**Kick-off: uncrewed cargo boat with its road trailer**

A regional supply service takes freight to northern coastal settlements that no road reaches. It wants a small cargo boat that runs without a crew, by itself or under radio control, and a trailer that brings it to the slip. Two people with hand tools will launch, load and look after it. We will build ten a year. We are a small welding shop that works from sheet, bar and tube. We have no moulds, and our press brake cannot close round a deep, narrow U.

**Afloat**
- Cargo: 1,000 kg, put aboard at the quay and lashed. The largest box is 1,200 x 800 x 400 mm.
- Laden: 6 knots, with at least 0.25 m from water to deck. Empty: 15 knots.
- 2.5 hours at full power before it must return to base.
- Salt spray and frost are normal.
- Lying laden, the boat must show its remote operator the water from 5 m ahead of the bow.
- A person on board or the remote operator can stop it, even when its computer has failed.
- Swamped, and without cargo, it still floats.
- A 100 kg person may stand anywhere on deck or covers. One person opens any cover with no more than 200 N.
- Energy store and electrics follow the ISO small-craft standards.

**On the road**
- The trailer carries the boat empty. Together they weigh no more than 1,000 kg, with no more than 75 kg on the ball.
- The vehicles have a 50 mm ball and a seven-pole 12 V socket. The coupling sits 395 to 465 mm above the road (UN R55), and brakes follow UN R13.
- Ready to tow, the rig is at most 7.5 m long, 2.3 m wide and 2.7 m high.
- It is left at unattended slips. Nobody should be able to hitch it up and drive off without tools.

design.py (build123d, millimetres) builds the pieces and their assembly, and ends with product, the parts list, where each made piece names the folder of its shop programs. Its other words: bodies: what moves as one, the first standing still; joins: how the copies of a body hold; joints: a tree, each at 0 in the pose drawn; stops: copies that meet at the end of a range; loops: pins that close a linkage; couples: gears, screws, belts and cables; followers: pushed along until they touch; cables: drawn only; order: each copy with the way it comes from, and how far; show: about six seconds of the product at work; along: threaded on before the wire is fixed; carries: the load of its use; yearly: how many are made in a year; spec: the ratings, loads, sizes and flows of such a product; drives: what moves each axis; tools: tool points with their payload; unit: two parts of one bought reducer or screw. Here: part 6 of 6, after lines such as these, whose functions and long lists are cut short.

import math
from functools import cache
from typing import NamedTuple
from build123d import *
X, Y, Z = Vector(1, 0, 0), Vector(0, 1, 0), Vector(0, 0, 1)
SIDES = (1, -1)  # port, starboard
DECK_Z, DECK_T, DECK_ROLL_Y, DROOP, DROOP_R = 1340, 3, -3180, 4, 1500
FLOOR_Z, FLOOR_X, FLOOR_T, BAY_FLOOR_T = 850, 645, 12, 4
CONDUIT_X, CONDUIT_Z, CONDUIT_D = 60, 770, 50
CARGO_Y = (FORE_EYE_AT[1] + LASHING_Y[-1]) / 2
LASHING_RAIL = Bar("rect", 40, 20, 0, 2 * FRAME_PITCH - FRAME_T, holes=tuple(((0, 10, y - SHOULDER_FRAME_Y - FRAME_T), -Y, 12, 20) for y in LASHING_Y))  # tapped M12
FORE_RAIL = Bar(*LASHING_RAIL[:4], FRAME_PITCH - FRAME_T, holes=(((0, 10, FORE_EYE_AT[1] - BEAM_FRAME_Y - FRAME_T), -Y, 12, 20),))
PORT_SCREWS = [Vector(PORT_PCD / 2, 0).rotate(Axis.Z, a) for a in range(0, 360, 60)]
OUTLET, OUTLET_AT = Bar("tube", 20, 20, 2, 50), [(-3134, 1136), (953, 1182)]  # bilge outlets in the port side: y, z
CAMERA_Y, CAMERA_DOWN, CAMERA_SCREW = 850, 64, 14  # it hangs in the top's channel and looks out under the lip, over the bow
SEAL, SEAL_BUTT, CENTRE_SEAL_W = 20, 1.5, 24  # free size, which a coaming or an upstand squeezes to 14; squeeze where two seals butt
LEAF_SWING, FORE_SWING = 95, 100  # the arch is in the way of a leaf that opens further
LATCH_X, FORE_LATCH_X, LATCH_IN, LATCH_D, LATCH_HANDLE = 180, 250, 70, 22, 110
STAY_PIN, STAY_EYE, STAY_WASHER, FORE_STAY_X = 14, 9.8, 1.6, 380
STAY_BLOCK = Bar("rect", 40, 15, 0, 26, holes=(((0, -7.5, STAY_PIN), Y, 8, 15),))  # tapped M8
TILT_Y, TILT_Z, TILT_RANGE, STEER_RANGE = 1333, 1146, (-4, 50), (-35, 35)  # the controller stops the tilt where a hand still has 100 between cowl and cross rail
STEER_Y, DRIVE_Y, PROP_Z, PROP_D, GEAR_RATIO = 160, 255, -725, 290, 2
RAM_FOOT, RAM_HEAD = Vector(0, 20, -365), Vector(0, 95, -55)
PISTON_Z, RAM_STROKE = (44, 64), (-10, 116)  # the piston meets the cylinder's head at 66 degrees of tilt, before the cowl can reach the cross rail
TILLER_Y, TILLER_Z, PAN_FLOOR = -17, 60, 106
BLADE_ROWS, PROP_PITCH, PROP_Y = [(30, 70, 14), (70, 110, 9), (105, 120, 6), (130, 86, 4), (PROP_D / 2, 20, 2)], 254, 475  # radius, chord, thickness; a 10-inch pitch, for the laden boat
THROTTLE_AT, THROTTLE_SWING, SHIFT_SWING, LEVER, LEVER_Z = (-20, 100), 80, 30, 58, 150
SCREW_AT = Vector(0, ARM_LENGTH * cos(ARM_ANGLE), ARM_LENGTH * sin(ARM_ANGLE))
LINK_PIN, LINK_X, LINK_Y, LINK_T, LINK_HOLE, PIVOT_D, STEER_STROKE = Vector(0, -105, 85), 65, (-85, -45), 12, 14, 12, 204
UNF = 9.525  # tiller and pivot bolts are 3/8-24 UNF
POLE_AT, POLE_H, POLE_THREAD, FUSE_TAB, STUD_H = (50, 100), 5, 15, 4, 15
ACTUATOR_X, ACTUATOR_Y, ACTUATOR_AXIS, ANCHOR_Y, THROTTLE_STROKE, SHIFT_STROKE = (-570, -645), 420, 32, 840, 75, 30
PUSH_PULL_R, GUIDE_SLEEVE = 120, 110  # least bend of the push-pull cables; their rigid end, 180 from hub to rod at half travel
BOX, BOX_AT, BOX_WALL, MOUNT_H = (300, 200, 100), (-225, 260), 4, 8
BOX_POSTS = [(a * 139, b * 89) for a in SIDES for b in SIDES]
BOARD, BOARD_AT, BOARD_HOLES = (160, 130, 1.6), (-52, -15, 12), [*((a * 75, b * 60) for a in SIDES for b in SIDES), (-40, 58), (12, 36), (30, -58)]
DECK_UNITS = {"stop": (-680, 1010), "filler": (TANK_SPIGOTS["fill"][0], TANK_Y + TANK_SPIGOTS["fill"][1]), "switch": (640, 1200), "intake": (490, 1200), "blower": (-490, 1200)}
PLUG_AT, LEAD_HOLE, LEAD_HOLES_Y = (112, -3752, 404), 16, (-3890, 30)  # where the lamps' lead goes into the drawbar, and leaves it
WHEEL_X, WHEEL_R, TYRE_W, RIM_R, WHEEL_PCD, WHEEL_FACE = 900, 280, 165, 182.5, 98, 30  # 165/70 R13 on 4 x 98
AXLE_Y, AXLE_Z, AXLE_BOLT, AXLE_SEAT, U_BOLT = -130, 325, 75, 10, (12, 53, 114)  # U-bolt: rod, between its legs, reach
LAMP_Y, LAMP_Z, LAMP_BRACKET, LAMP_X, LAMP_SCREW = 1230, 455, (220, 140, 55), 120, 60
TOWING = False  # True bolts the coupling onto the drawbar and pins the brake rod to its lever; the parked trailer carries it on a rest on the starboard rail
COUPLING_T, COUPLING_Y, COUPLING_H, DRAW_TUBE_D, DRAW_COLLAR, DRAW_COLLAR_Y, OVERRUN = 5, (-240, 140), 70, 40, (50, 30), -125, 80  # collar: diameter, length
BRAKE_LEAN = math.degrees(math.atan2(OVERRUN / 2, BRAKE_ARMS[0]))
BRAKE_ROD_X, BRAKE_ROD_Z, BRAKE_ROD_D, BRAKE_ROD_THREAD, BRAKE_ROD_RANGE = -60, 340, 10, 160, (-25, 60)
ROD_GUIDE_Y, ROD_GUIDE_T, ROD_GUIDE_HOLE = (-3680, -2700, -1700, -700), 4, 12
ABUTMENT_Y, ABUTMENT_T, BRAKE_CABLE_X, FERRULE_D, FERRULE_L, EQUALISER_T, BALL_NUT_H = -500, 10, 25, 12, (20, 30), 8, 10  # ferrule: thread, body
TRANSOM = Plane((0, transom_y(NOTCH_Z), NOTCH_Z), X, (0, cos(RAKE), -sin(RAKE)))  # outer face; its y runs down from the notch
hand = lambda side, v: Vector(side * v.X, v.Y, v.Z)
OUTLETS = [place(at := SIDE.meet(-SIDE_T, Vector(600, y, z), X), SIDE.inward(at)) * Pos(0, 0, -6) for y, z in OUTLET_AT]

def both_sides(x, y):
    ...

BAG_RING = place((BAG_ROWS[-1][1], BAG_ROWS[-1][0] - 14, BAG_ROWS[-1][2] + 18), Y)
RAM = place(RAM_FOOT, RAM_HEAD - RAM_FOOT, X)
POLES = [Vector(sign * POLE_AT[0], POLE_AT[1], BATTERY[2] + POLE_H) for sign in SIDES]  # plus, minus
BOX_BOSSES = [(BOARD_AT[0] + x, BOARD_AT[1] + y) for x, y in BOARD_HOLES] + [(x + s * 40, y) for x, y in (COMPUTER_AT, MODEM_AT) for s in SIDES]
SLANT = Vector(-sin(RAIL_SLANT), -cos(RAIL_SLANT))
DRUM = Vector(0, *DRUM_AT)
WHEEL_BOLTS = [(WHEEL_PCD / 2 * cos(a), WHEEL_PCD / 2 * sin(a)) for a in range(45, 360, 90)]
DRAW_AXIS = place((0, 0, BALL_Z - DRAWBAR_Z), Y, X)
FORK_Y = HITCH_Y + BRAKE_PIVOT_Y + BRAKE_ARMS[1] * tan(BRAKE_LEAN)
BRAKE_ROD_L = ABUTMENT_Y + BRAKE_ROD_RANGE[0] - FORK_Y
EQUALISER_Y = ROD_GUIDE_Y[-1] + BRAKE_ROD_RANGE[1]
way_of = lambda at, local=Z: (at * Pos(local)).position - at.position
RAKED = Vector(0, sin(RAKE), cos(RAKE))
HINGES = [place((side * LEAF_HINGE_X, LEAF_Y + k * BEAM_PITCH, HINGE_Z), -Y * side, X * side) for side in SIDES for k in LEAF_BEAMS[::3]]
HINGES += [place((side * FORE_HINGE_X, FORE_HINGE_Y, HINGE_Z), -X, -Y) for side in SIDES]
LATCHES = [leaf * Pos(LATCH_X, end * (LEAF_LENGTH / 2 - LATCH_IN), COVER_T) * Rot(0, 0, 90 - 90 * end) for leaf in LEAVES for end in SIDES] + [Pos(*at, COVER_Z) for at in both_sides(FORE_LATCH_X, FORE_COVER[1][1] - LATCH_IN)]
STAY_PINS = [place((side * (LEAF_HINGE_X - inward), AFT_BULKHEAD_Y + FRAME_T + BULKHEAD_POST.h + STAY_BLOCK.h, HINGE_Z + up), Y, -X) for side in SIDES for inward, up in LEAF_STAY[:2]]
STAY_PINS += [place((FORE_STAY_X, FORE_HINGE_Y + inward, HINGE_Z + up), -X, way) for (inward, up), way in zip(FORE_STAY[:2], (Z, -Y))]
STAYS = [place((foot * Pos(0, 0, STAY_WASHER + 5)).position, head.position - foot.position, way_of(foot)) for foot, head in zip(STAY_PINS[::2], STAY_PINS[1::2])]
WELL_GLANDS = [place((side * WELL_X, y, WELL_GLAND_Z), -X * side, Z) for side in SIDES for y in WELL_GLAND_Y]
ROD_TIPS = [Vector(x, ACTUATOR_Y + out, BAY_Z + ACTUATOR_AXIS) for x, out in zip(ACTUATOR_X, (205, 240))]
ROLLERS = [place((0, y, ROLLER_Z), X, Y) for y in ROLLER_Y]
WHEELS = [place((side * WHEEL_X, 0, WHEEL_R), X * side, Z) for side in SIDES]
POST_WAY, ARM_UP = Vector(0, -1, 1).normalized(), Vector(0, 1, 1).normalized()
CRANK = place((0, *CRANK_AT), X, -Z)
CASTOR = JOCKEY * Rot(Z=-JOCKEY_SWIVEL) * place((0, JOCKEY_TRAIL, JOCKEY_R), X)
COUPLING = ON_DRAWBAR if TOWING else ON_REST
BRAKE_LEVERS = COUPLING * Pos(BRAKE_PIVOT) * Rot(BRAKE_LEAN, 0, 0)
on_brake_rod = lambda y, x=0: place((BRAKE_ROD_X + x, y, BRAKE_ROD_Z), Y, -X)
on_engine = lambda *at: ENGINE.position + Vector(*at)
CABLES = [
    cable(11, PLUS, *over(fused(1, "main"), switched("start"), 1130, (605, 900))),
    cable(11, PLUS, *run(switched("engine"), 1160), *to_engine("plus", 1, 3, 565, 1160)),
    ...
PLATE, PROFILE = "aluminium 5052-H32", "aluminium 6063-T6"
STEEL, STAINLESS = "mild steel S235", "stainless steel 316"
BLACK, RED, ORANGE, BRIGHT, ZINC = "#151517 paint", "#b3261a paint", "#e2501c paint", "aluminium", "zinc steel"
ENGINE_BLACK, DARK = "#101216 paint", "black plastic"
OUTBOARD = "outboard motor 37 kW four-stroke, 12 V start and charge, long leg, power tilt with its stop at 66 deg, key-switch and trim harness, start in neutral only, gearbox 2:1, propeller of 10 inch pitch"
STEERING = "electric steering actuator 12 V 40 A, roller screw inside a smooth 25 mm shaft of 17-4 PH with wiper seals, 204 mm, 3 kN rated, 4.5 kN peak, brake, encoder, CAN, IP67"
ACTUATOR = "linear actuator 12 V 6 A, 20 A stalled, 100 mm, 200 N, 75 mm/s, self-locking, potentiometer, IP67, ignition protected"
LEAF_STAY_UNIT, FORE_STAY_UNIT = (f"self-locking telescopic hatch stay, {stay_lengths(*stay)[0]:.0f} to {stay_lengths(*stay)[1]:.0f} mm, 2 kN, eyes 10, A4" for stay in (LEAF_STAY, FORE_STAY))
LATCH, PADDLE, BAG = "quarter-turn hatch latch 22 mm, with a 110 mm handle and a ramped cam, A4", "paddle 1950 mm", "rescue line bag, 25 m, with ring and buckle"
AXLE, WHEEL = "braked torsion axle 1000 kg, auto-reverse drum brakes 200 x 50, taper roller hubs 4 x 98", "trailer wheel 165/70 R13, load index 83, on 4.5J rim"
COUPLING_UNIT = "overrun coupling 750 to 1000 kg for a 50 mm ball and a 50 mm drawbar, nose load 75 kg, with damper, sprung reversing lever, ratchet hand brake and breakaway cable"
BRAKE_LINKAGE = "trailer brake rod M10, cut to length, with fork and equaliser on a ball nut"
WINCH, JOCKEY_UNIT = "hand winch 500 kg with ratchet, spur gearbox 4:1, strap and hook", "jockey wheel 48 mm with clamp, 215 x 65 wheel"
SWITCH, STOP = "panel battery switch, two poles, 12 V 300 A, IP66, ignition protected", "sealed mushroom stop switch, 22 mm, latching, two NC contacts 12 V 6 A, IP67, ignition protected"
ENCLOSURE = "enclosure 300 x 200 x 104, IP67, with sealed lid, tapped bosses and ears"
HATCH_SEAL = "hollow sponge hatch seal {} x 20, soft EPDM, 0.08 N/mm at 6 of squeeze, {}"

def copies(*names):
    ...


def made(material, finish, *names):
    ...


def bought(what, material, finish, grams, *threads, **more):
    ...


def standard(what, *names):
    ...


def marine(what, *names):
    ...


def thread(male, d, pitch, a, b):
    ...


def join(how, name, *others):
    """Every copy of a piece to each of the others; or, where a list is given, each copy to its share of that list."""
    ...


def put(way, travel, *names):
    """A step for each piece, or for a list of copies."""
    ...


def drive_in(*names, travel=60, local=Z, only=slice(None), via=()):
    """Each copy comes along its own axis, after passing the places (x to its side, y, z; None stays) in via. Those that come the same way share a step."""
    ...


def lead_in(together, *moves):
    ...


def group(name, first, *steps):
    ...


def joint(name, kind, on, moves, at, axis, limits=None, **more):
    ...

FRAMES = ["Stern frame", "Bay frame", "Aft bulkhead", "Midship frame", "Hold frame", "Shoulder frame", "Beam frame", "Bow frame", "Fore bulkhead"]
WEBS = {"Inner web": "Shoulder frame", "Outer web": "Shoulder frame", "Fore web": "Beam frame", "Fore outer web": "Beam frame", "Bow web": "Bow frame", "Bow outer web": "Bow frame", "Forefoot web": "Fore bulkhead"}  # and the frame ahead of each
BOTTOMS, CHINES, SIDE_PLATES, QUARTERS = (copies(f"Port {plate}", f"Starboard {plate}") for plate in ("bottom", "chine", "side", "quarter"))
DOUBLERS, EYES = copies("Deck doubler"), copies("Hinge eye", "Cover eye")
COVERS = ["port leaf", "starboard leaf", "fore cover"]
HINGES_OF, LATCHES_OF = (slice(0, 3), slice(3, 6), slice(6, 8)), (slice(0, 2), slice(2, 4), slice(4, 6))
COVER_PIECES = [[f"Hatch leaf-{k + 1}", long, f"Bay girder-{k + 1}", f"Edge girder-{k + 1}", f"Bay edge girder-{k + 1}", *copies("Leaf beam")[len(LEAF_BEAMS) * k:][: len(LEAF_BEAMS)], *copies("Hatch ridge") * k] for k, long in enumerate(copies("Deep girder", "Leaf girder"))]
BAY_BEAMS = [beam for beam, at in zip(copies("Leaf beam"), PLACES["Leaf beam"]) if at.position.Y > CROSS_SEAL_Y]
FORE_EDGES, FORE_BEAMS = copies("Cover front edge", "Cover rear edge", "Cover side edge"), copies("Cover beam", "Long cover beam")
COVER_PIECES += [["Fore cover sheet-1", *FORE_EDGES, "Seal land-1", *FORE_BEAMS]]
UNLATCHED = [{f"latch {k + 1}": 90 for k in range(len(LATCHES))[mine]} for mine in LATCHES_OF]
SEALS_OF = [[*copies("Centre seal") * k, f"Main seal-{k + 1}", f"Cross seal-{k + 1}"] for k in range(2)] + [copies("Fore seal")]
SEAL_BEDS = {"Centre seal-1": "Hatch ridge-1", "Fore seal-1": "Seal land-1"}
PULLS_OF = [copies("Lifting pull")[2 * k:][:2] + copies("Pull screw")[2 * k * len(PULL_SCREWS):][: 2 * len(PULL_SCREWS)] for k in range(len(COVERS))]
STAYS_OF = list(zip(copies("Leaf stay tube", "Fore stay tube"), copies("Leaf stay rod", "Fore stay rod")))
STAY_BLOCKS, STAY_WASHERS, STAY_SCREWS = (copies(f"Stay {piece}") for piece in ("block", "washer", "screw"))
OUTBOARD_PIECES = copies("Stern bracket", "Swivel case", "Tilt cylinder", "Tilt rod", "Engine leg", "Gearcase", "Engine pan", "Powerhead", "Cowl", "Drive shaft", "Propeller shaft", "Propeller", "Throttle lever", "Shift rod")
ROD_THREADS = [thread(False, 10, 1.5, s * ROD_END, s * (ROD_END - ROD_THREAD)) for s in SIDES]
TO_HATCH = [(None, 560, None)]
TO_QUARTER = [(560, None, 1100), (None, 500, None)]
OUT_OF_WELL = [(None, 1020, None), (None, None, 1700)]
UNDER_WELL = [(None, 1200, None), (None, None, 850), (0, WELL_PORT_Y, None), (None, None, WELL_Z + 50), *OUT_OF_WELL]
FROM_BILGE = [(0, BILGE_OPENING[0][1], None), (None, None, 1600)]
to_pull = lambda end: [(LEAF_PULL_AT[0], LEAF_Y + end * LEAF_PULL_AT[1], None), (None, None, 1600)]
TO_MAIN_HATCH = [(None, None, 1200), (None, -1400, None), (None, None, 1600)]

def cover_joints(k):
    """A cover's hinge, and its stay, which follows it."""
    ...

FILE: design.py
def cover_steps(k):
    """A cover is built on the bench, a leaf with its stay, and lowered into its hinges."""
    (sheet, *frame), hinges, latches, head = COVER_PIECES[k], HINGES_OF[k], LATCHES_OF[k], slice(2 * k + 1, 2 * k + 2)
    stay = [*put(Y, 30, STAYS_OF[k]), *drive_in("Stay screw", only=head)] if k < 2 else []
    return group(
        COVERS[k], [sheet], *(step for other in frame for step in put(Z if other == "Hatch ridge-1" else -Z, 80, [other])),
        *drive_in("Skirt doubler", only=hinges), *put(way_of(HINGES[hinges][0], X), 60, EYES[hinges]), *put(-Z, 60, STAY_BLOCKS[head]),
        *(step for seal in SEALS_OF[k] for step in (lead_in([seal], X * 10, -Z * 60) if seal == "Centre seal-1" else put(-Z, 60, [seal]))),
        *put(Z, 80, copies("Latch body")[latches] + copies("Latch handle")[latches]), *put(-Z, 70, copies("Latch nut")[latches]), *drive_in("Stay washer", only=head), *stay,
    ) + put(Z, 200, [f"@{COVERS[k]}"])


product = {
    "name": "Uncrewed cargo boat on its trailer",
    "yearly": 10,
    "pieces": {
        **made(PLATE, RED, "Keel bar", "Port bottom", "Starboard bottom"),
        **made(PLATE, BLACK, "Stem bar", "Port chine", "Starboard chine", "Port side", "Starboard side", "Port quarter", "Starboard quarter", "Transom", "Engine plate", "Backing plate", "Motor well", "Hatch leaf", "Fore cover sheet", "Hinge eye", "Skirt doubler", "Splash board"),
        **made(PLATE, ORANGE, "Deck", "Breakwater", "Cross rail", "Port arch side", "Starboard arch side", "Arch top", "Arch lug", "Hinge lug", "Deck doubler", "Gunwale cap", "Vent hood", "Vent cheek"),
        "Cover eye": made(PLATE, BRIGHT, "Hinge eye")["Hinge eye"],
        "Transom eye": made(PLATE, BRIGHT, "Bow eye")["Bow eye"],
        **made(PLATE, BRIGHT, *FRAMES, *WEBS, "Transom knee", "Bow eye", "Pump shelf", "Switch shelf", "Seal land", "Bay floor", "Battery tray", "Cable anchor", "Tank strap", "Battery strap"),
        **made(PROFILE, BRIGHT, "Hold stringer", "Bay stringer", "Inner bearer", "Outer bearer", "Inner ledge", "Outer ledge", "Bulkhead beam", "Bulkhead post", "Tank bearer", "Leaf girder", "Deep girder", "Bay girder", "Edge girder", "Bay edge girder", "Leaf beam", "Cover front edge", "Cover rear edge", "Cover side edge", "Cover beam", "Long cover beam", "Bilge outlet", "Vent loop", "Vent pipe"),
        "Stay block": {**made(PROFILE, BRIGHT, "Stay block")["Stay block"], "threads": [thread(False, 8, 1.25, (0, STAY_BLOCK.h / 2, STAY_PIN), (0, -STAY_BLOCK.h / 2, STAY_PIN))]},

        **{name: {**made(PROFILE, BRIGHT, name)[name], "threads": [thread(False, d, 1.75, at, along * depth + at) for at, along, d, depth in bar.holes]} for name, bar in (("Lashing rail", LASHING_RAIL), ("Fore rail", FORE_RAIL))},
        **made(PROFILE, RED, "Strake"),
        **made(PROFILE, BLACK, "Hatch ridge"),
        **made(PROFILE, ORANGE, "Port gunwale", "Starboard gunwale", "Main coaming", "Fore coaming", "Cleat post", "Cleat bar"),
        **made("plywood", "plywood", "Aft floor", "Fore floor"),
        **made("plywood", BLACK, "Engine pad"),
        **made("foam", "#e3d9a8 plastic", "Side foam", "Bilge foam", "Bay foam", "Quarter foam"),
        **made("aluminium 6061-T6", "black anodised aluminium", "Support arm"),
        **made(STAINLESS, "stainless steel", "Steering spacer", "Link plate", "Link ear", "Roller sleeve"),
        "Support rod": {**made("stainless steel 420", "stainless steel", "Support rod")["Support rod"], "threads": ROD_THREADS},
        **made("FR4", "green plastic", "Controller board"),
        **made(STEEL, ZINC, "Drawbar", "Side rail", "Rail socket", "Rail band", "Cross member", "Half member", "Post bracket", "Bunk post", "Opposite post", "Bunk cap", "Roller bracket", "Mudguard", "Mudguard lip", "Mudguard stay", "Stay plate", "Tie loop", "Arm collar",
               "Saddle top", "Saddle cheek", "Winch post", "Brace foot", "Winch brace", "Winch shelf", "Bow stop arm", "Bow stop cheek", "Jockey sleeve", "Guard sleeve", "Coupling rest", "Coupling sleeve", "Rod guide", "Cable abutment"),
        **made(STEEL, "#2b2d30 paint", "Lamp bracket"),
        **made("pine", "#26262a paint", "Bunk"),
        "Stern bracket": bought(OUTBOARD, "aluminium", ENGINE_BLACK, 9000),
        "Tilt cylinder": bought(OUTBOARD, "aluminium", ENGINE_BLACK, 4500),
        "Tilt rod": bought(OUTBOARD, "stainless steel", "chrome", 800),
        "Swivel case": bought(OUTBOARD, "aluminium", ENGINE_BLACK, 7000),
        "Engine leg": bought(OUTBOARD, "aluminium", ENGINE_BLACK, 14000, thread(False, UNF, 1.058, (0, TILLER_Y, TILLER_Z), (0, TILLER_Y, TILLER_Z - 14))),
        "Gearcase": bought(OUTBOARD, "aluminium", ENGINE_BLACK, 8500),
        "Engine pan": bought(OUTBOARD, "aluminium", ENGINE_BLACK, 4500),
        "Powerhead": bought(OUTBOARD, "aluminium", "dark grey paint", 42000),
        "Cowl": bought(OUTBOARD, "ABS", ENGINE_BLACK, 4200),
        "Drive shaft": bought(OUTBOARD, "steel", "steel", 9500),
        "Propeller shaft": bought(OUTBOARD, "stainless steel", "stainless steel", 2200),
        "Propeller": bought(OUTBOARD, "aluminium", ENGINE_BLACK, 1600),
        "Throttle lever": bought(OUTBOARD, "stainless steel", "stainless steel", 70),
        "Shift rod": bought(OUTBOARD, "stainless steel", "stainless steel", 600),
        "Steering screw": bought(STEERING, "stainless steel", "chrome", 2200, *ROD_THREADS),
        "Steering housing": bought(STEERING, "aluminium", ENGINE_BLACK, 6500, *(thread(False, UNF, 1.058, LINK_PIN + X * s * (LINK_X - LINK_T - 0.2), LINK_PIN + X * s * (LINK_X - LINK_T - 16.2)) for s in SIDES)),
        "Pivot bolt": bought("steering pivot bolt 3/8-24 UNF, shoulder 12 x 12.4, A4, with locking patch", "stainless steel", "stainless steel", 30, thread(True, UNF, 1.058, 0, -13)),
        "Pivot bush": bought("plain bush 12 x 14 x 12, outside s7, bronze", "phosphor bronze", "bronze", 4),
        "Actuator body": bought(ACTUATOR, "aluminium", "dark grey paint", 1000),
        "Actuator rod": bought(ACTUATOR, "stainless steel", "stainless steel", 200),
        "Fuel tank": bought("marine petrol tank 50 l with 38 mm fill, 16 mm vent, anti-siphon pick-up and level sender on top, full", "HDPE", "#b81f1a plastic", 43000),
        "Tank pad": bought("self-adhesive closed-cell neoprene pad 200 x 30 x 20", "foam", "black rubber", 18),
        "Tank vent": bought("tank vent M20 x 1.5 with flame screen, for 16 mm hose, A4", "stainless steel", "stainless steel", 130, thread(True, 20, 1.5, 0, -14)),
        "Fuel filter": bought("petrol filter and water separator, 8 mm barbs", "aluminium", "white paint", 700),
        "Fuel filler": bought("deck filler for 38 mm hose, A4", "stainless steel", "stainless steel", 350, thread(True, 50, 1.5, 0, -20)),
        "Filler nut": bought("locknut M50 x 1.5, A4", "stainless steel", "stainless steel", 80, thread(False, 50, 1.5, 0, 10)),
        "Battery": bought("sealed lead-acid battery 12 V 75 Ah, M8 terminals", "PP", "dark grey plastic", 23000, *(thread(False, 8, 1.25, at, at - Z * POLE_THREAD) for at in POLES)),
        "Start fuse": bought("battery terminal fuses 12 V 300 A and 60 A in a covered holder, ignition protected", "PA6", "red plastic", 150),
        "Control fuse": bought("battery terminal fuses 12 V 80 A, 60 A and 20 A in a covered holder, ignition protected", "PA6", "red plastic", 170),
        "Main switch": bought(SWITCH, "PA6", DARK, 500),
        "Switch knob": bought(SWITCH, "PA6", "red plastic", 20),
        "Charge relay": bought("automatic charge relay 12 V 120 A, sealed, ignition protected", "PA6", DARK, 350),
        "Steering contactor": bought("contactor 12 V 80 A, coil 12 V 6 W, sealed, ignition protected", "PA6", DARK, 300),
        "Fuse block": bought("two-section fuse block 12 V 100 A with minus bar and covered studs, ignition protected: 50 A, 25 A and three 5 A fuses", "PC", DARK, 450),
        "Bilge pump": bought("automatic bilge pump 12 V 3 A, 33 l/min, with level switch, signal wire that is live while it runs, and non-return valve, 19 mm outlet, ignition protected", "ABS", "white plastic", 350),
        "Float switch": bought("high-water float switch in a guard, sealed reed contact 12 V 0.5 A that opens as it floats, ignition protected", "ABS", "white plastic", 110),
        "Control box": bought(ENCLOSURE, "aluminium", "light grey paint", 1900, *(thread(False, 4, 0.7, (*at, BOX[2]), (*at, BOX[2] - 14)) for at in BOX_POSTS), *(thread(False, 3, 0.5, (*at, BOARD_AT[2]), (*at, BOARD_AT[2] - 8)) for at in BOX_BOSSES)),
        "Box lid": bought("lid for enclosure 300 x 200, with gasket", "aluminium", "light grey paint", 640),
        "Rubber mount": bought("rubber bush 20 x 8, bore 5.2, NBR", "rubber", "black rubber", 3),
        "Computer": bought("autopilot computer 12 V 8 W with CAN, Ethernet and compass", "aluminium", "black anodised aluminium", 180),
        "Radio modem": bought("radio modem 12 V 5 W with two remote stop contacts", "aluminium", "#1d4f9c paint", 90),
        "Heater pad": bought("self-adhesive heater pad 12 V 10 W with thermostat and thermal fuse", "silicone", "#b5482a plastic", 10),
        "Position receiver": bought("satellite position receiver with compass, 12 V 1 W, CAN, IP67", "ASA", "white plastic", 200, thread(True, 20, 1.5, 0, -14)),
        "Radio aerial": bought("flat puck radio aerial, IP67", "ASA", DARK, 110, thread(True, 20, 1.5, 0, -14)),
        "Camera": bought("marine network camera 12 V 3 W, IP67", "aluminium", "black anodised aluminium", 240, *(thread(False, 4, 0.7, (*at, 0), (*at, -8)) for at in both_sides(CAMERA_SCREW, 0))),
        "Stop button body": bought(STOP, "PA6", "yellow plastic", 42, thread(True, 22, 1.5, 0, -13)),
        "Stop button head": bought(STOP, "PA6", "red plastic", 14),
        "Stop button nut": bought("fixing ring M22 x 1.5", "PA6", "grey plastic", 4, thread(False, 22, 1.5, 0, 6)),
        "Small gland": bought("nylon dome gland M16 x 1.5 for 4.5 to 10 mm, IP68", "PA6", DARK, 6.5, thread(True, 16, 1.5, 0, -9)),
        **dict.fromkeys(("Small gland nut", "Socket nut"), bought("locknut M16 x 1.5, nylon", "PA6", DARK, 1.3, thread(False, 16, 1.5, 0, 5))),
        # Each socket has the insert and the keying of its own lead, so that no plug fits another; the aerial's is coaxial.
        "Box socket": bought("sealed circular panel socket M16 x 1.5, keyed, with leads, IP67", "PA6", DARK, 12, thread(True, 16, 1.5, 0, -BOX_WALL - 7), thread(True, 16, 0.75, 14, 6)),
        "Box plug": bought("sealed circular cable plug with an M16 x 0.75 ring and a cord grip, keyed, IP67", "PA6", DARK, 18, thread(False, 16, 0.75, 6, 14)),
        "Cable hub": bought("bulkhead end M16 x 1.5 with guide sleeve, of an 8 mm push-pull cable for 76 mm of travel and bends of 100, A4", "stainless steel", "stainless steel", 85, thread(True, 16, 1.5, 0, -11)),
        "Hub nut": bought("serrated locknut M16 x 1.5, A4", "stainless steel", "stainless steel", 9, thread(False, 16, 1.5, 0, 5)),
        "Large gland": bought("nylon dome gland M20 x 1.5 for 7 to 13 mm, IP68", "PA6", DARK, 13, thread(True, 20, 1.5, 0, -10)),
        **dict.fromkeys(("Large gland nut", "Panel nut"), bought("locknut M20 x 1.5, nylon", "PA6", DARK, 2, thread(False, 20, 1.5, 0, 6))),
        "Frame grommet": bought("heavy grommet for a 50 mm hole, bore 32, flange 56, 4 mm panel, EPDM", "rubber", "black rubber", 20),
        "Duct grommet": bought("grommet for an 84 mm hole, bore 76, flange 96, 4 mm panel, NBR", "rubber", "black rubber", 30),
        "Lead grommet": bought("heavy grommet for a 16 mm hole, bore 8, flange 20, 4 mm panel, EPDM", "rubber", "black rubber", 2),
        "Drain plug": bought("drain socket M20 x 1.5 with plug, polyamide", "PA6", DARK, 15, thread(True, 20, 1.5, 0, -14)),
        "Anode": bought("disc anode 70 x 15", "zinc", "zinc", 350),
        "Inspection port": bought("screw-in inspection port 150 mm", "ABS", "white plastic", 220),
        "Scupper valve": bought("non-return duckbill scupper for a 24 mm hole, EPDM", "rubber", "black rubber", 15),
        "Bay blower": bought("in-line bilge blower 76 mm, 12 V 2.5 A, 3 m3/min, ignition protected", "ASA", DARK, 340),
        "Lashing eye": bought("swivelling eye bolt M12 x 18, 750 kg in any direction, A4", "stainless steel", "stainless steel", 160, thread(True, 12, 1.75, 0, -18)),
        "Main seal": bought(HATCH_SEAL.format(SEAL, "4 m, with moulded ends"), "foam", "black rubber", 210),
        "Cross seal": bought(HATCH_SEAL.format(SEAL, "0.7 m, with a moulded end"), "foam", "black rubber", 40),
        "Fore seal": bought(HATCH_SEAL.format(SEAL, "4.1 m"), "foam", "black rubber", 215),
        "Centre seal": bought(HATCH_SEAL.format(CENTRE_SEAL_W, "2.65 m"), "foam", "black rubber", 165),
        "Leaf stay tube": bought(LEAF_STAY_UNIT, "stainless steel", "stainless steel", 420),
        "Leaf stay rod": bought(LEAF_STAY_UNIT, "stainless steel", "stainless steel", 370),
        "Fore stay tube": bought(FORE_STAY_UNIT, "stainless steel", "stainless steel", 760),
        "Fore stay rod": bought(FORE_STAY_UNIT, "stainless steel", "stainless steel", 660),
        "Stay screw": bought("shoulder screw 10 x 10, M8, ISO 7379, A4, with locking patch", "stainless steel", "stainless steel", 20, thread(True, 8, 1.25, -2.8, -13)),
        "Latch body": bought(LATCH, "stainless steel", DARK, 85, thread(True, LATCH_D, 1.5, 0, -26)),
        "Latch handle": bought(LATCH, "stainless steel", DARK, 100),
        "Latch cam": bought(LATCH, "stainless steel", "stainless steel", 70),
        "Latch nut": bought("locknut M22 x 1.5, A4", "stainless steel", "stainless steel", 12, thread(False, LATCH_D, 1.5, 0, 6)),
        "Lifting pull": bought("flush hatch pull 156 x 90 with a closed cup, glass-filled nylon", "PA6-GF30", DARK, 110),
        "Paddle shaft": bought(PADDLE, "aluminium", BRIGHT, 520),
        "Paddle blade": bought(PADDLE, "PP", DARK, 330),
        "Paddle collar": bought(PADDLE, "PP", DARK, 25),
        "Paddle grip": bought(PADDLE, "PP", DARK, 90),
        "Paddle clip": bought("paddle clip for a 36 mm shaft, nylon", "PA6", DARK, 18),
        "Rescue bag": bought(BAG, "fabric", "#f0561a plastic", 1100),
        "Bag ring": bought(BAG, "stainless steel", "stainless steel", 30),
        "Bag buckle": bought(BAG, "PA6", DARK, 6),
        "Axle": bought(AXLE, "steel", ZINC, 35000),
        "Wheel hub": bought(AXLE, "cast iron", ZINC, 6500, *(thread(False, 12, 1.25, (*at, WHEEL_FACE), (*at, WHEEL_FACE - 14)) for at in WHEEL_BOLTS)),
        "Wheel bolt": bought("wheel bolt M12 x 1.25 x 20 with a 60 degree cone, 10.9", "steel", ZINC, 50, thread(True, 12, 1.25, -4, -20)),
        "Axle U bolt": bought("square U-bolt M12, 41 x 108 inside, 8.8", "steel", ZINC, 240, *(thread(True, 12, 1.75, (0, s * U_BOLT[1] / 2, 40), (0, s * U_BOLT[1] / 2, 0)) for s in SIDES)),
        "Wheel rim": bought(WHEEL, "steel", "#b9bcc0 paint", 5800),
        "Tyre": bought(WHEEL, "rubber", "black rubber", 6000),
        "Keel roller": bought("keel roller 170 x 96, bore 21", "rubber", "black rubber", 1000),
        "Bow stop": bought("V bow stop block, bore 10.5", "rubber", "black rubber", 500),
        "Tail lamp": bought("trailer tail, stop and turn lamp 12 V 6 W", "PC", "#b8480f plastic", 450, *(thread(False, 6, 1, (s * LAMP_SCREW, 2, 0), (s * LAMP_SCREW, 16, 0)) for s in SIDES)),
        "Side reflector": bought("self-adhesive amber reflector 94 x 40", "acrylic", "#e58a12 plastic", 20),
        "Front reflector": bought("self-adhesive front reflector 94 x 40", "acrylic", "#3a3c40 plastic", 20),
        "Trailer plug": bought("trailer plug, 7 poles, 12 V", "PA6", DARK, 90),
        "Coupling housing": bought(COUPLING_UNIT, "steel", ZINC, 6500),
        "Coupling head": bought(COUPLING_UNIT, "steel", ZINC, 4200),
        "Brake lever": bought(COUPLING_UNIT, "steel", ZINC, 200),
        "Hand brake": bought(COUPLING_UNIT, "steel", ZINC, 550),
        "Breakaway hook": bought(COUPLING_UNIT, "steel", ZINC, 20),
        "Brake rod": bought(BRAKE_LINKAGE, "steel", ZINC, 2200, thread(True, BRAKE_ROD_D, 1.5, BRAKE_ROD_L - BRAKE_ROD_THREAD, BRAKE_ROD_L)),
        "Fork pin": bought("clevis pin ISO2341 B 10 x 28, 3.2 mm cross hole, zinc-plated", "steel", ZINC, 25),
        "Fork clip": bought("R-clip 2.5 mm, for 9 to 13 mm pin, DIN11024, zinc-plated", "spring steel", ZINC, 4, flexible=True),
        "Brake equaliser": bought(BRAKE_LINKAGE, "steel", ZINC, 130, thread(False, BRAKE_ROD_D, 1.5, 0, EQUALISER_T + BALL_NUT_H)),
        "Cable ferrule": bought("threaded end M12 of a sealed 10 mm Bowden brake cable", "steel", ZINC, 50, thread(True, FERRULE_D, 1.75, 0, -FERRULE_L[0])),
        "Ferrule nut": bought("serrated locknut M12", "steel", ZINC, 10, thread(False, FERRULE_D, 1.75, 0, 6)),
        "Winch frame": bought(WINCH, "steel", ZINC, 1400),
        "Winch drum": bought(WINCH, "steel", ZINC, 1300),
        "Winch crank": bought(WINCH, "steel", ZINC, 450),
        "Winch grip": bought(WINCH, "PP", DARK, 40),
        "Winch strap": bought(WINCH, "fabric", "#f0561a plastic", 380),
        "Winch hook": bought(WINCH, "steel", ZINC, 80),
        "Jockey clamp": bought(JOCKEY_UNIT, "steel", ZINC, 1100),
        "Clamp grip": bought(JOCKEY_UNIT, "PP", DARK, 15),
        "Jockey leg": bought(JOCKEY_UNIT, "steel", "#b3ad92 paint", 3000),
        "Jockey knob": bought(JOCKEY_UNIT, "PP", DARK, 30),
        "Jockey wheel": bought(JOCKEY_UNIT, "steel", ZINC, 600),
        "Jockey tyre": bought(JOCKEY_UNIT, "rubber", "black rubber", 1700),
        # The boat's fasteners go in with barrier paste, and all that passes through hull or deck is bedded in sealant; the arm bolts have threadlocker. None of these is drawn
        **marine("ISO4017 M8x16", "Terminal bolt"), **marine("ISO4017 M8x25", "Anode bolt"), **marine("ISO4017 M8x35", "Hinge bolt"), **marine("ISO4017 M10x25", "Arch bolt"), **marine("ISO4017 M10x30", "Arm bolt"),
        **marine("ISO4017 M12x50", "Lower engine bolt"), **marine("ISO4017 M12x80", "Upper engine bolt"), **marine("ISO7089 M8", "Stay washer"), **marine("ISO7089 M12", "Engine washer"),
        **marine("ISO10511 M8x1.25", "Anode nut", "Hinge nut"), **marine("ISO10511 M10x1.5", "Arch nut"), **marine("ISO10511 M12x1.75", "Engine nut"),
        **marine("ISO7045 M3x8", "Board screw"), **marine("ISO7045 M4x10", "Camera screw"), **marine("ISO7045 M4x16", "Lid screw"),
        **marine("TAPPING 4.8x13", "Clip screw", "Pull screw", "Pump screw", "Blower screw"), **marine("TAPPING 4.8x16", "Unit screw", "Deck screw", "Flange screw"),
        **marine("TAPPING 4.8x25", "Floor screw", "Mount screw"), **marine("TAPPING 6.3x16", "Strap screw"),
        **standard("ISO4017 M6x12", "Lamp bolt"), **standard("ISO4017 M6x40", "Guard bolt"), **standard("ISO4017 M10x25", "Post bolt", "Winch bolt"),
        **standard("ISO4017 M10x65", "Bow stop bolt"), **standard("ISO4017 M10x70", "Jockey bolt"), **standard("ISO4017 M10x75", "Saddle bolt", "Collar bolt"), **standard("ISO4017 M12x220", "Roller bolt"), **standard("ISO4017 M12x120 8.8", "Coupling bolt"),
        **standard("ISO7040 M6", "Guard nut"), **standard("ISO10511 M10", "Post nut", "Saddle nut", "Collar nut", "Bow stop nut", "Winch nut", "Jockey nut", "Equaliser nut"),
        **standard("ISO10511 M12", "Roller nut", "Axle nut", "Coupling nut"), **standard("WOOD 6x30", "Bunk screw"),
    },
    "bodies": {
        "hull": ["Keel bar-1"],  # with the trailer, on whose bunks and rollers the boat only lies, held by the winch and, on the road, by straps
        "swivel": copies("Swivel case"),
        "tilt cylinder": copies("Tilt cylinder"),
        "tilt rod": copies("Tilt rod"),
        "engine": [*copies("Engine leg", "Gearcase", "Engine pan", "Powerhead", "Cowl"), "Pivot bolt-3"],
        "drive shaft": copies("Drive shaft"),
        "propeller": copies("Propeller shaft", "Propeller"),
        "throttle lever": copies("Throttle lever"),
        "shift rod": copies("Shift rod"),
        "steering arms": copies("Support rod", "Steering screw", "Steering spacer", "Support arm", "Arm bolt"),
        "steering housing": ["Steering housing-1", *copies("Pivot bolt")[:2]],
        "link plate": copies("Link plate", "Link ear", "Pivot bush"),
        "throttle plunger": ["Actuator rod-1"],
        "shift plunger": ["Actuator rod-2"],
        "stop button": copies("Stop button head"),
        "switch knob": copies("Switch knob"),
        **{cover: [*pieces, *seals, *pulls, *head, *copies("Skirt doubler")[hinges], *EYES[hinges], *copies("Latch body")[latches], *copies("Latch nut")[latches]]
           for cover, pieces, seals, pulls, hinges, latches, *head in zip(COVERS, COVER_PIECES, SEALS_OF, PULLS_OF, HINGES_OF, LATCHES_OF, STAY_BLOCKS[1::2], STAY_WASHERS[1::2], STAY_SCREWS[1::2])},
        **{f"{cover} stay {half}": [copy] for cover, stay in zip(COVERS, STAYS_OF) for half, copy in zip(("tube", "rod"), stay)},
        **{f"latch {k}": [f"Latch handle-{k}", f"Latch cam-{k}"] for k in range(1, len(LATCHES) + 1)},
        "rescue bag": copies("Rescue bag", "Bag ring", "Bag buckle"),
        **{f"road wheel {k + 1}": [f"Wheel hub-{k + 1}", f"Wheel rim-{k + 1}", f"Tyre-{k + 1}", *copies("Wheel bolt")[4 * k: 4 * k + 4]] for k in range(2)},
        **{f"keel roller {k + 1}": [roller] for k, roller in enumerate(copies("Keel roller"))},
        "jockey wheel": copies("Jockey wheel", "Jockey tyre"),
        "trailer plug": copies("Trailer plug"),
        "winch crank": copies("Winch crank", "Winch grip"),
        "winch drum": copies("Winch drum"),
        "coupling head": copies("Coupling head"),
        "brake lever": copies("Brake lever"),
        "hand brake": copies("Hand brake"),
        "brake rod": copies("Brake rod", "Fork pin", "Fork clip", "Brake equaliser", "Equaliser nut"),
    },
    # The hull is welded wherever its plates meet; only the main seams are listed
    "joins": [
        *join("weld", "Keel bar", "Stem bar-1", *BOTTOMS),
        *join("weld", "Stem bar", *SIDE_PLATES, "Deck-1", "Bow eye-1"),
        *([a, b, "weld"] for pair in ((CHINES, BOTTOMS), (CHINES, SIDE_PLATES), (CHINES, QUARTERS), (SIDE_PLATES, QUARTERS)) for a, b in zip(*pair)),
        *(weld for frame in ("Transom", *FRAMES) for weld in join("weld", frame, *BOTTOMS, *(SIDE_PLATES if frame in FRAMES[6:] else QUARTERS), "Deck-1")),
        *(weld for frame in ("Transom", "Aft bulkhead", "Fore bulkhead") for weld in join("weld", frame, *CHINES)),
        *join("weld", "Fore bulkhead", "Keel bar-1"), *join("weld", "Engine plate", "Transom-1"), *join("weld", "Transom eye", "Transom-1"),
        *(weld for web, frame in WEBS.items() for weld in join("weld", web, BOTTOMS, *copies(frame, FRAMES[FRAMES.index(frame) - 1]))),
        *join("weld", "Lashing rail", *copies(*FRAMES[3:6])), *join("weld", "Fore rail", *copies(*FRAMES[5:7])),
        *join("weld", "Bulkhead beam", "Aft bulkhead-1", "Deck-1"), *join("weld", "Bulkhead post", "Aft bulkhead-1", "Bulkhead beam-1", "Bay floor-1"),
        *join("weld", "Hold stringer", BOTTOMS), *join("weld", "Bay stringer", BOTTOMS), *join("weld", "Strake", BOTTOMS), *join("weld", "Transom knee", BOTTOMS, "Transom-1"),
        *join("weld", "Inner bearer", *copies(*FRAMES[3:8])), *join("weld", "Outer bearer", *copies(*FRAMES[3:6])),
        *join("weld", "Inner ledge", *copies("Inner bearer"), copies("Bow frame", "Shoulder frame", "Midship frame")),
        *join("weld", "Outer ledge", copies("Inner bearer") * 2, copies("Outer bearer") * 2, copies("Shoulder frame", "Midship frame")),
        *join("weld", "Pump shelf", "Keel bar-1", "Starboard bottom-1"), *join("weld", "Switch shelf", "Keel bar-1"),
        *join("weld", "Motor well", "Transom-1", "Stern frame-1", "Deck-1"),
        *join("weld", "Bay floor", *copies(*FRAMES[:3], "Tank bearer", "Battery tray", "Cable anchor")),
        *join("weld", "Deck", *SIDE_PLATES, *QUARTERS, *copies("Port gunwale", "Starboard gunwale", "Main coaming", "Fore coaming", "Breakwater", "Cross rail", "Deck doubler", "Vent loop", "Vent pipe", "Vent hood", "Vent cheek")),
        *join("weld", "Vent cheek", copies("Vent hood")),
        *(weld for name, under in (("Cleat post", DOUBLERS[:4]), ("Arch lug", DOUBLERS[4:8]), ("Hinge lug", DOUBLERS[8:])) for weld in join("weld", name, under)),
        ["Main coaming-1", "Main coaming-2", "weld"], *join("weld", "Main coaming", "Aft bulkhead-1"),
        *join("weld", "Gunwale cap", copies("Port gunwale", "Starboard gunwale")),
        *join("weld", "Splash board", "Cross rail-1"),
        *join("weld", "Cleat bar", copies("Cleat post")),
        *join("weld", "Bilge outlet", ["Port side-1", "Port quarter-1"]),
        *join("weld", "Arch top", "Port arch side-1", "Starboard arch side-1"),
        *([pieces[0], other, "weld"] for pieces in COVER_PIECES for other in pieces[1:] if other not in FORE_BEAMS), *join("weld", "Seal land", *FORE_EDGES, *FORE_BEAMS),
        *join("weld", "Edge girder", [beam for beam in copies("Leaf beam") if beam not in BAY_BEAMS]), *join("weld", "Bay edge girder", BAY_BEAMS),
        *join("weld", "Skirt doubler", copies("Hatch leaf"), copies("Hinge eye")), *join("weld", "Cover eye", "Cover front edge-1"),
        *join("weld", "Stay block", ["Bulkhead post-1", "Leaf beam-6", "Bulkhead post-3", "Leaf beam-9", "Beam frame-1", "Cover beam-1"]),
        *(seam for foam in ("Side foam", "Bay foam", "Quarter foam") for seam in join("glue", foam, QUARTERS)), *join("glue", "Bilge foam", copies("Hold stringer")[::2]),
        *([SEAL_BEDS.get(seal, pieces[0]), seal, "glue"] for pieces, seals in zip(COVER_PIECES, SEALS_OF) for seal in seals),
        *join("glue", "Scupper valve", "Transom-1"), *join("glue", "Heater pad", "Control box-1"),
        *join("glue", "Engine pad", "Transom-1"), *join("glue", "Backing plate", "Engine pad-1"),
        *join("glue", "Tank pad", [seat for seat, pads in zip(copies("Bay floor", "Tank bearer", "Tank strap"), (4, 2, 2, 4, 4)) for _ in range(pads)]),
        *join("weld", "Link ear", "Link plate-1"), *join("press", "Pivot bush", copies("Link ear", "Link plate")),
        *join("snap", "Paddle clip", "Paddle shaft-1"),
        *join("weld", "Drawbar", *copies("Rail socket", "Half member"), "Cross member-1", "Roller bracket-1"),
        *join("weld", "Side rail", copies("Rail socket"), copies("Half member"), *copies("Cross member"), copies("Stay plate"), copies("Lamp bracket")),
        *join("weld", "Rail band", copies("Rail socket")), *join("weld", "Tie loop", copies("Side rail") * 3),
        *join("weld", "Cross member", copies("Roller bracket")[1:]),
        *join("weld", "Jockey sleeve", "Drawbar-1"), *join("weld", "Guard sleeve", copies("Mudguard stay")),
        *join("weld", "Coupling sleeve", copies("Drawbar", "Coupling rest")), *join("weld", "Coupling rest", "Side rail-2"), *join("weld", "Drawbar", *copies("Rod guide", "Cable abutment")),
        *join("snap", "Fork clip", "Fork pin-1"),
        *join("weld", "Post bracket", [member for half in copies("Half member") for member in (half, *copies("Cross member"))]),
        *join("weld", "Mudguard stay", copies("Stay plate")), *join("weld", "Bunk cap", [*copies("Opposite post")[:2], *copies("Bunk post"), "Opposite post-3"]), *join("weld", "Mudguard lip", copies("Mudguard")),
        *join("weld", "Saddle top", *copies("Saddle cheek", "Winch post", "Brace foot")), *join("weld", "Winch brace", "Brace foot-1"),
        *join("weld", "Winch post", *copies("Winch brace", "Winch shelf")), *join("clamp", "Arm collar", "Winch post-1"),
        *join("weld", "Bow stop arm", *copies("Arm collar", "Bow stop cheek")),
        *join("glue", "Side reflector", copies("Side rail")), *join("glue", "Front reflector", copies("Mudguard")),
        *join("linked", "Winch hook", "Bow eye-1"),
    ],
    "joints": [
        joint("tilt", "hinge", "hull", "swivel", on_engine(0, 0, 0), X, TILT_RANGE),
        joint("ram foot", "hinge", "hull", "tilt cylinder", on_engine(RAM_FOOT), X, (-2, 6)),
        joint("ram", "slide", "tilt cylinder", "tilt rod", on_engine(RAM_FOOT), way_of(RAM), RAM_STROKE),
        joint("steer", "hinge", "swivel", "engine", on_engine(0, STEER_Y, 0), Z, STEER_RANGE),
        joint("steering arms", "hinge", "swivel", "steering arms", on_engine(0, 0, 0), X, (-10, 1)),
        joint("steering screw", "turn-slide", "steering arms", "steering housing", on_engine(SCREW_AT), X, (-STEER_STROKE / 2, STEER_STROKE / 2)),
        joint("steering link", "hinge", "steering housing", "link plate", on_engine(LINK_PIN), X, (-1, 40)),
        joint("propeller", "hinge", "engine", "propeller", on_engine(0, PROP_Y, PROP_Z), Y),
        joint("crankshaft", "hinge", "engine", "drive shaft", on_engine(0, DRIVE_Y, 0), Z),
        joint("throttle", "hinge", "engine", "throttle lever", on_engine(*THROTTLE_AT, LEVER_Z), -Z, (0, THROTTLE_SWING)),
        joint("shift", "hinge", "engine", "shift rod", on_engine(0, STEER_Y, LEVER_Z), Z, (-SHIFT_SWING, SHIFT_SWING)),
        joint("throttle actuator", "slide", "hull", "throttle plunger", ROD_TIPS[0], Y, (0, THROTTLE_STROKE)),
        joint("shift actuator", "slide", "hull", "shift plunger", ROD_TIPS[1], Y, (-SHIFT_STROKE, SHIFT_STROKE)),
        joint("stop button", "slide", "hull", "stop button", (*DECK_UNITS["stop"], DECK_Z + 39), -Z, (0, 5), holds_by=copies("Stop button body", "Stop button head")),
        joint("main switch", "hinge", "hull", "switch knob", (*DECK_UNITS["switch"], DECK_Z), Z, holds_by=copies("Main switch", "Switch knob")),
        *(one for k in range(len(COVERS)) for one in cover_joints(k)),
        *(joint(f"latch {k + 1}", "hinge", cover, f"latch {k + 1}", LATCHES[k].position, Z, (0, 90), holds_by=[f"Latch handle-{k + 1}", f"Latch body-{k + 1}"]) for cover, mine in zip(COVERS, LATCHES_OF) for k in range(len(LATCHES))[mine]),
        joint("rescue bag", "slide", "hull", "rescue bag", BAG_RING.position, Vector(1, 0, 2).normalized(), (0, 800), loose=True),
        *(joint(f"road wheel {k + 1}", "hinge", "hull", f"road wheel {k + 1}", at.position, X) for k, at in enumerate(WHEELS)),
        *(joint(f"keel roller {k + 1}", "hinge", "hull", f"keel roller {k + 1}", at.position, X) for k, at in enumerate(ROLLERS)),
        joint("jockey wheel", "hinge", "hull", "jockey wheel", CASTOR.position, Plane(CASTOR).z_dir),
        joint("trailer plug", "ball", "hull", "trailer plug", Vector(PLUG_AT), Z, (-8, 8), slack=True),
        joint("winch crank", "hinge", "hull", "winch crank", CRANK.position, X, holds_by=["Winch crank-1", "Winch frame-1"]),
        joint("winch drum", "hinge", "hull", "winch drum", DRUM, X),
        joint("overrun", "slide", "hull", "coupling head", (COUPLING * DRAW_AXIS).position + Y * DRAW_COLLAR_Y, Y, (0, OVERRUN), holds_by=copies("Coupling housing", "Coupling head")),
        joint("brake lever", "hinge", "hull", "brake lever", BRAKE_LEVERS.position, -X, (0, 2 * BRAKE_LEAN)),
        joint("hand brake", "hinge", "hull", "hand brake", BRAKE_LEVERS.position, -X, (0, 2 * BRAKE_LEAN), holds_by=copies("Coupling housing", "Hand brake")),
        joint("brake rod", "slide", "hull", "brake rod", on_brake_rod(ROD_GUIDE_Y[0]).position, -Y, BRAKE_ROD_RANGE),
    ],
    "loops": [
        {"between": ["tilt rod", "swivel"], "at": list(on_engine(RAM_HEAD)), "axis": list(X)},
        *({"between": ["link plate", "engine"], "at": list(on_engine(0, TILLER_Y, z)), "axis": list(Z)} for z in (TILLER_Z - 5, TILLER_Z + 10)),
        *({"between": [f"{cover} stay rod", cover], "at": list(at.position + head.position - foot.position), "axis": list(way_of(head))} for cover, at, foot, head in zip(COVERS, STAYS, STAY_PINS[::2], STAY_PINS[1::2])),
        *[{"between": ["brake lever", "brake rod"], "type": "slot", "at": list(on_brake_rod(FORK_Y).position), "axis": list(X), "along": list(way_of(BRAKE_LEVERS))}] * TOWING,
    ],

    "couples": [
        {"follows": "crankshaft", "drive": "propeller", "ratio": GEAR_RATIO, "between": ["Drive shaft-1", "Propeller shaft-1"], "unit": True},  # in gear; the dog clutch also gives neutral and astern
        {"follows": "throttle", "drive": "throttle actuator", "ratio": THROTTLE_SWING / THROTTLE_STROKE, "cable": True},
        {"follows": "shift", "drive": "shift actuator", "ratio": SHIFT_SWING / SHIFT_STROKE, "cable": True},
        {"follows": "winch drum", "drive": "winch crank", "ratio": -0.25, "between": ["Winch drum-1", "Winch crank-1"], "unit": True},
    ],
    "followers": [{"joint": "brake lever", "between": copies("Brake lever", "Coupling head", "Hand brake"), "toward": -1}],
    "stops": [
        *({"joint": cover, "at": swing, "between": list(stay)} for cover, swing, stay in zip(COVERS, (LEAF_SWING, LEAF_SWING, FORE_SWING), STAYS_OF)),
        *({"joint": f"latch {k}", "at": end, "between": [f"Latch handle-{k}", f"Latch body-{k}"]} for k in range(1, len(LATCHES) + 1) for end in (0, 90)),
    ],
    # Only the steering has a brake proper; check valves hold the tilt, and the actuators' screws lock themselves
    "drives": [
        {"joint": "tilt", "by": ["Tilt cylinder-1", "Tilt rod-1"], "rated": 600, "peak": 900, "speed": 5, "brake": True},
        {"joint": "steer", "by": ["Steering screw-1", "Steering housing-1"], "rated": 360, "peak": 540, "speed": 15, "brake": True},  # at full lock these take 2.7 and 4.1 kN, with the link's friction
        {"joint": "propeller", "by": ["Powerhead-1", "Drive shaft-1"], "rated": 130, "peak": 145, "speed": 2700 * 6, "brake": False},
        {"joint": "throttle actuator", "by": ["Actuator body-1", "Actuator rod-1"], "rated": 200, "peak": 300, "speed": 75, "brake": True},
        {"joint": "shift actuator", "by": ["Actuator body-2", "Actuator rod-2"], "rated": 200, "peak": 300, "speed": 75, "brake": True},
    ],
    # The cargo is carried afloat, on the floor of the hold; the trailer takes only the empty boat
    "tools": [{"on": "Aft floor-1", "at": [0, CARGO_Y, FLOOR_Z + FLOOR_T], "payload_kg": 1000}],
    "carries": [{"on": copies("Aft floor", "Fore floor"), "newtons": 9810}],
    "cables": CABLES,
    "order": [
        # Hull
        {"put": ["Keel bar-1"]},
        *put(Z, 100, "Stem bar"),
        *(step for plate, side in zip(BOTTOMS, SIDES) for step in put(X * side, 200, [plate])),
        *put(-Z, 100, "Strake"),
        *put(Z, 900, "Pump shelf", "Switch shelf", *FRAMES[3:8], *WEBS), *put(Y, 1200, "Hold stringer"), *put(Z, 900, *FRAMES[:3]), *put(Y, 1300, "Bay stringer"),
        *lead_in(copies("Inner bearer"), Z * 330, -Y * 2800),
        *put(Z, 330, "Outer bearer", "Inner ledge", "Outer ledge", "Fore rail"), *put(Z, 900, "Fore bulkhead", "Transom knee"), *put(RAKED, 900, "Transom"), *drive_in("Engine plate", "Transom eye"),
        *(step for plates in (CHINES, QUARTERS, SIDE_PLATES) for plate, side in zip(plates, SIDES) for step in put(X * side, 400, [plate])),
        *put(Z, 700, "Motor well", "Bay floor", "Tank bearer", "Battery tray", "Cable anchor"),
        *put(Z, 600, "Lashing rail", "Bulkhead post", "Bulkhead beam", STAY_BLOCKS[::2]),
        *put(Z, 200, "Deck", "Port gunwale", "Starboard gunwale", ["Main coaming-1"], ["Main coaming-2"], "Fore coaming", "Breakwater", "Deck doubler", "Cleat post", "Cleat bar"),
        *put(Z, 200, "Vent loop", "Vent pipe", "Vent hood", "Vent cheek", "Splash board"),
        *put(-Y, 100, "Cross rail"), *put(Z, 100, "Hinge lug", "Arch lug"),
        *drive_in("Bow eye", "Gunwale cap"), *drive_in("Bilge outlet", local=-Z),
        # Hold
        *(step for k, side in enumerate((1, 1, -1, -1)) for step in lead_in([f"Bilge foam-{k + 1}"], Z * 900) + lead_in([f"Side foam-{k + 1}"], Z * 20, -X * side * 250, Z * 600)),
        *drive_in("Inspection port", travel=200, only=slice(1)), *drive_in("Flange screw", travel=200, only=slice(len(PORT_SCREWS)), via=[(None, None, 1600)]),
        *drive_in("Frame grommet", travel=100, only=slice(5), via=[(None, None, 1150)]),
        *drive_in("Frame grommet", travel=100, only=slice(5, 6), via=FROM_BILGE), *drive_in("Duct grommet", local=-Z, via=TO_QUARTER),
        *drive_in("Lashing eye", via=[(400, None, None), (None, CARGO_Y, None), (None, None, 1600)]),
        *drive_in("Drain plug", "Scupper valve", "Anode", "Anode bolt", "Large gland", travel=30), *drive_in("Anode nut", travel=20, via=TO_QUARTER),
        *drive_in("Large gland nut", travel=20, only=slice(len(WELL_GLANDS)), via=TO_QUARTER),
        *drive_in("Large gland nut", travel=20, only=slice(len(WELL_GLANDS), None), via=FROM_BILGE),
        *drive_in("Panel nut", travel=20, only=slice(3, 4), via=[(None, None, 720), (None, 200, None), (None, None, CONDUIT_Z), *FROM_BILGE]), *drive_in("Panel nut", travel=20, only=slice(4, 5), via=UNDER_WELL),
        *drive_in("Bilge pump", travel=100, via=[(0, None, None), (None, None, 1600)]), *put(Z, 900, "Float switch"), *drive_in("Pump screw", travel=800),
        *lead_in(["Fore floor-1"], Z * 30, Y * 680, Z * 600), *put(Z, 600, "Aft floor"),
        *drive_in("Floor screw", via=[(None, CARGO_Y, None), (None, None, 1600)]),
        # Machinery bay
        *drive_in("Fuel filler", "Small gland", "Tank vent", travel=120), *drive_in("Bay blower", local=-Z, via=TO_QUARTER), *drive_in("Blower screw", travel=20, via=TO_QUARTER),
        *put(Z, 80, copies("Stop button body", "Stop button head"), copies("Main switch", "Switch knob")), *drive_in("Deck screw"),
        *drive_in("Small gland nut", "Stop button nut", via=TO_QUARTER), *drive_in("Filler nut", travel=80, via=TO_HATCH), *drive_in("Panel nut", only=slice(2, 3), via=[(750, 1200, None), *TO_QUARTER]),
        *(step for k, side in enumerate(SIDES) for step in lead_in([f"Quarter foam-{k + 1}"], -X * side * 120, Z * 60, -X * side * 90, -Y * 690, Z * 600)),
        *(step for k, (side, y) in enumerate((side, y) for side in SIDES for y in (60, -290)) for step in lead_in([f"Bay foam-{k + 1}"], -X * side * 250, Y * y, Z * 600)),
        *drive_in("Cable hub", "Hub nut", travel=GUIDE_SLEEVE + 5, via=[(None, None, 1150), *TO_HATCH]),
        *lead_in(copies("Tank pad")[:8], Z * 100, -Y * 300, Z * 600), *lead_in(["Fuel tank-1"], Z * 65, -Y * 245, Z * 600),
        *(step for k, band in enumerate(copies("Tank strap"), 2) for step in group(band.lower(), [band], *put(-Z, 300, copies("Tank pad")[4 * k:][:4]))),
        *lead_in(["@tank strap-1"], Z * 70, -Y * 230, Z * 500), *put(Z, 600, ["@tank strap-2"]), *drive_in("Strap screw", travel=400, only=slice(4), via=TO_HATCH),
        *group("control box", ["Control box-1"],
               *drive_in("Box socket", "Socket nut", travel=20),
               *put(Z, 120, "Heater pad", "Controller board", "Computer", "Radio modem", "Board screw", "Box lid", "Lid screw")),
        *put(Z, 600, "Rubber mount", ["@control box"], "Charge relay", "Steering contactor", "Fuse block", "Fuel filter"),
        *(step for k in (2, 1) for step in lead_in([f"Actuator body-{k}", f"Actuator rod-{k}"], Z * 130, X * 20 - Y * 100, Z * 500)),
        *drive_in("Mount screw", "Unit screw", travel=600), *drive_in("Box plug", travel=20),
        *put(Z, 700, "Battery", "Battery strap", copies("Strap screw")[4:], "Start fuse", "Control fuse", "Terminal bolt"),
        # Outboard
        *put(-TRANSOM.z_dir, 60, "Engine pad", "Backing plate"),
        *group("outboard", OUTBOARD_PIECES,
               *put(X, 660, "Support rod"), *drive_in("Steering spacer", travel=150, local=-Z),
               *put(X, 50, ["Support arm-1"]), *put(-X, 50, copies("Steering screw", "Steering housing")), *put(-X, 50, ["Support arm-2"]), *drive_in("Arm bolt"),
               *group("link", ["Link plate-1"], *put(Z, 50, "Link ear"), *drive_in("Pivot bush", travel=20)), *put(Z, 120, ["@link"]), *drive_in("Pivot bolt", travel=30)),
        *put(RAKED, 1300, ["@outboard"]),
        *drive_in("Engine washer", "Upper engine bolt", travel=100, only=slice(2), via=[(None, 1050, None)]), *drive_in("Engine nut", travel=30, only=slice(2)),
        *drive_in("Lower engine bolt"), *drive_in("Engine washer", "Engine nut", travel=40, only=slice(2, 4), via=UNDER_WELL),
        *drive_in("Inspection port", travel=20, only=slice(1, 2), via=OUT_OF_WELL), *drive_in("Flange screw", travel=30, only=slice(len(PORT_SCREWS), None), via=OUT_OF_WELL),
        # Arch, covers and deck gear
        *group("arch", ["Arch top-1"], *put(X, 100, "Port arch side"), *put(-X, 100, "Starboard arch side"),
               *drive_in("Position receiver", "Radio aerial"), *drive_in("Panel nut", only=slice(2)), *put(-Z, 100, "Camera"), *drive_in("Camera screw")),
        *put(Z, 400, ["@arch"]), *drive_in("Arch bolt", travel=30), *drive_in("Arch nut", travel=20, via=[(820, None, None), (None, None, 1550), (None, 300, None)]),
        *drive_in("Stay washer", travel=20, only=slice(0, 4, 2), via=[(None, None, 1600)]), *drive_in("Stay washer", travel=20, only=slice(4, 5), via=TO_MAIN_HATCH),
        *cover_steps(2), *lead_in(list(STAYS_OF[2]), -X * 30, -Z * 150, Y * 1300, Z * 500),
        *drive_in("Stay screw", travel=30, only=slice(4, 6), via=TO_MAIN_HATCH), *drive_in("Latch cam", travel=20, local=-Z, only=LATCHES_OF[2], via=TO_MAIN_HATCH),
        *cover_steps(0), *cover_steps(1), *drive_in("Stay screw", travel=30, only=slice(0, 4, 2), via=to_pull(1)),
        *(step for k, end in enumerate((1, -1, -1, 1)) for step in drive_in("Latch cam", travel=20, local=-Z, only=slice(k, k + 1), via=to_pull(end))),
        *drive_in("Lifting pull", "Pull screw"),
        *drive_in("Hinge bolt", "Hinge nut", travel=40),  # done up snug, so that the eyes turn
        *put(Z, 60, "Paddle clip", "Clip screw", copies("Paddle shaft", "Paddle blade", "Paddle collar", "Paddle grip"), copies("Rescue bag", "Bag ring", "Bag buckle")),
        # Trailer
        *group("winch stand", ["Saddle top-1"],
               *put(-Z, 150, "Saddle cheek"), *put(Z, 100, "Brace foot", "Winch brace", "Winch post"), *put(Z, 100, "Winch shelf"),
               *group("bow stop arm", ["Bow stop arm-1"], *put(-ARM_UP, 100, "Arm collar"), *put(ARM_UP, 100, "Bow stop cheek")), *put(ARM_UP, 100, ["@bow stop arm"]), *drive_in("Collar bolt", "Collar nut", travel=80),
               *put(ARM_UP, 120, "Bow stop"), *drive_in("Bow stop bolt", "Bow stop nut", travel=80),
               *put(Z, 250, copies("Winch frame", "Winch drum", "Winch crank", "Winch grip", "Winch strap", "Winch hook")), *put(-Y, 120, "Winch nut"), *drive_in("Winch bolt", travel=30)),
        *group("trailer", ["Drawbar-1"],
               *(step for k, side in enumerate(SIDES) for step in (*put(X * side, 100, [f"Rail socket-{k + 1}"]), *put(-hand(side, SLANT), 200, [f"Rail band-{k + 1}"], [f"Side rail-{k + 1}"]))),
               *put(Z, 150, "Half member", "Cross member", "Post bracket", "Roller bracket", "Tie loop", "Stay plate", "Mudguard stay", "Lamp bracket"),
               *drive_in("Jockey sleeve", "Guard sleeve", local=-Z),
               *put(-X, 100, "Coupling rest", "Rod guide", "Cable abutment"), *drive_in("Coupling sleeve", travel=100),
               *put(Z, 400, "Bunk post", "Opposite post", "Bunk cap"), *drive_in("Post bolt", "Post nut", travel=80), *drive_in("Bunk", local=Y), *drive_in("Bunk screw", travel=35),
               *(step for roller, sleeve in zip(copies("Keel roller"), copies("Roller sleeve")) for step in (*group(roller.lower(), [sleeve], *put(X, 180, [roller])), *put(Z, 120, [f"@{roller.lower()}"]))),
               *drive_in("Roller bolt", travel=230), *drive_in("Roller nut"),
               *put(-Z, 200, copies("Axle", "Wheel hub")), *drive_in("Axle U bolt", "Axle nut", travel=120),
               *(step for k, side in enumerate(SIDES) for step in put(X * side, 250, [f"Wheel rim-{k + 1}", f"Tyre-{k + 1}"])), *drive_in("Wheel bolt"),
               *put(Z, 450, "Mudguard"), *drive_in("Mudguard lip", "Guard bolt", "Guard nut", "Front reflector", "Side reflector", travel=40),
               *put(Y, 100, "Tail lamp"), *drive_in("Lamp bolt", travel=30),
               *put(X, 200, copies("Jockey clamp", "Clamp grip", "Jockey leg", "Jockey knob", "Jockey wheel", "Jockey tyre")), *drive_in("Jockey bolt", travel=80), *drive_in("Jockey nut", travel=14),
               *drive_in("Lead grommet", travel=30), *put(Y + X, 100, "Trailer plug")),
        *put(-Z, 800, ["@trailer"]),
        *lead_in(["@winch stand"], -Y * 300, Z * 130), *drive_in("Saddle bolt", "Saddle nut", travel=90),
        *put(-Y, BRAKE_ROD_L, "Brake rod"), *drive_in("Brake equaliser", travel=ABUTMENT_Y + BRAKE_ROD_RANGE[0] + 2 - EQUALISER_Y, via=[(None, None, 200)]), *drive_in("Equaliser nut", travel=100, via=[(None, None, 200)]),
        *drive_in("Cable ferrule", "Ferrule nut", travel=30, via=[(None, None, 200)]),
        *lead_in(copies("Coupling housing", "Coupling head", "Brake lever", "Hand brake", "Breakaway hook"), -Y * 200, -X * 400), *drive_in("Coupling bolt", travel=125), *drive_in("Coupling nut", travel=30),
        *drive_in("Fork pin", travel=32, via=[(None, None, 200)]), *put(Y, 40, "Fork clip"),
    ],
    "show": [
        {"move": {"shift actuator": SHIFT_STROKE}, "seconds": 0.4},
        {"move": {"throttle actuator": THROTTLE_STROKE, "propeller": 720, "steer": STEER_RANGE[1]}, "seconds": 1},
        {"move": {"propeller": 1800, "steer": STEER_RANGE[0]}, "seconds": 1.2},
        {"move": {"throttle actuator": 0, "shift actuator": 0, "propeller": 2160, "steer": 0}, "seconds": 0.8},
        {"move": {"tilt": TILT_RANGE[1], **UNLATCHED[0], **UNLATCHED[1]}, "seconds": 1.2},
        {"move": {"starboard leaf": LEAF_SWING}, "seconds": 0.8},
        {"move": {"port leaf": LEAF_SWING}, "seconds": 0.8},
    ],
    "spec": {
        "grams": 830000, "volts": 12, "hot": {"Heater pad-1": 30},  # its thermostat only keeps the box from frost and dew
        "flows": [{"of": "water", "bar": 0.2, "bore": 15, "in": list((at * Pos(0, 0, OUTLET.length - 2)).position), "out": list((at * Pos(0, 0, 2)).position)} for at in OUTLETS],
    },
}
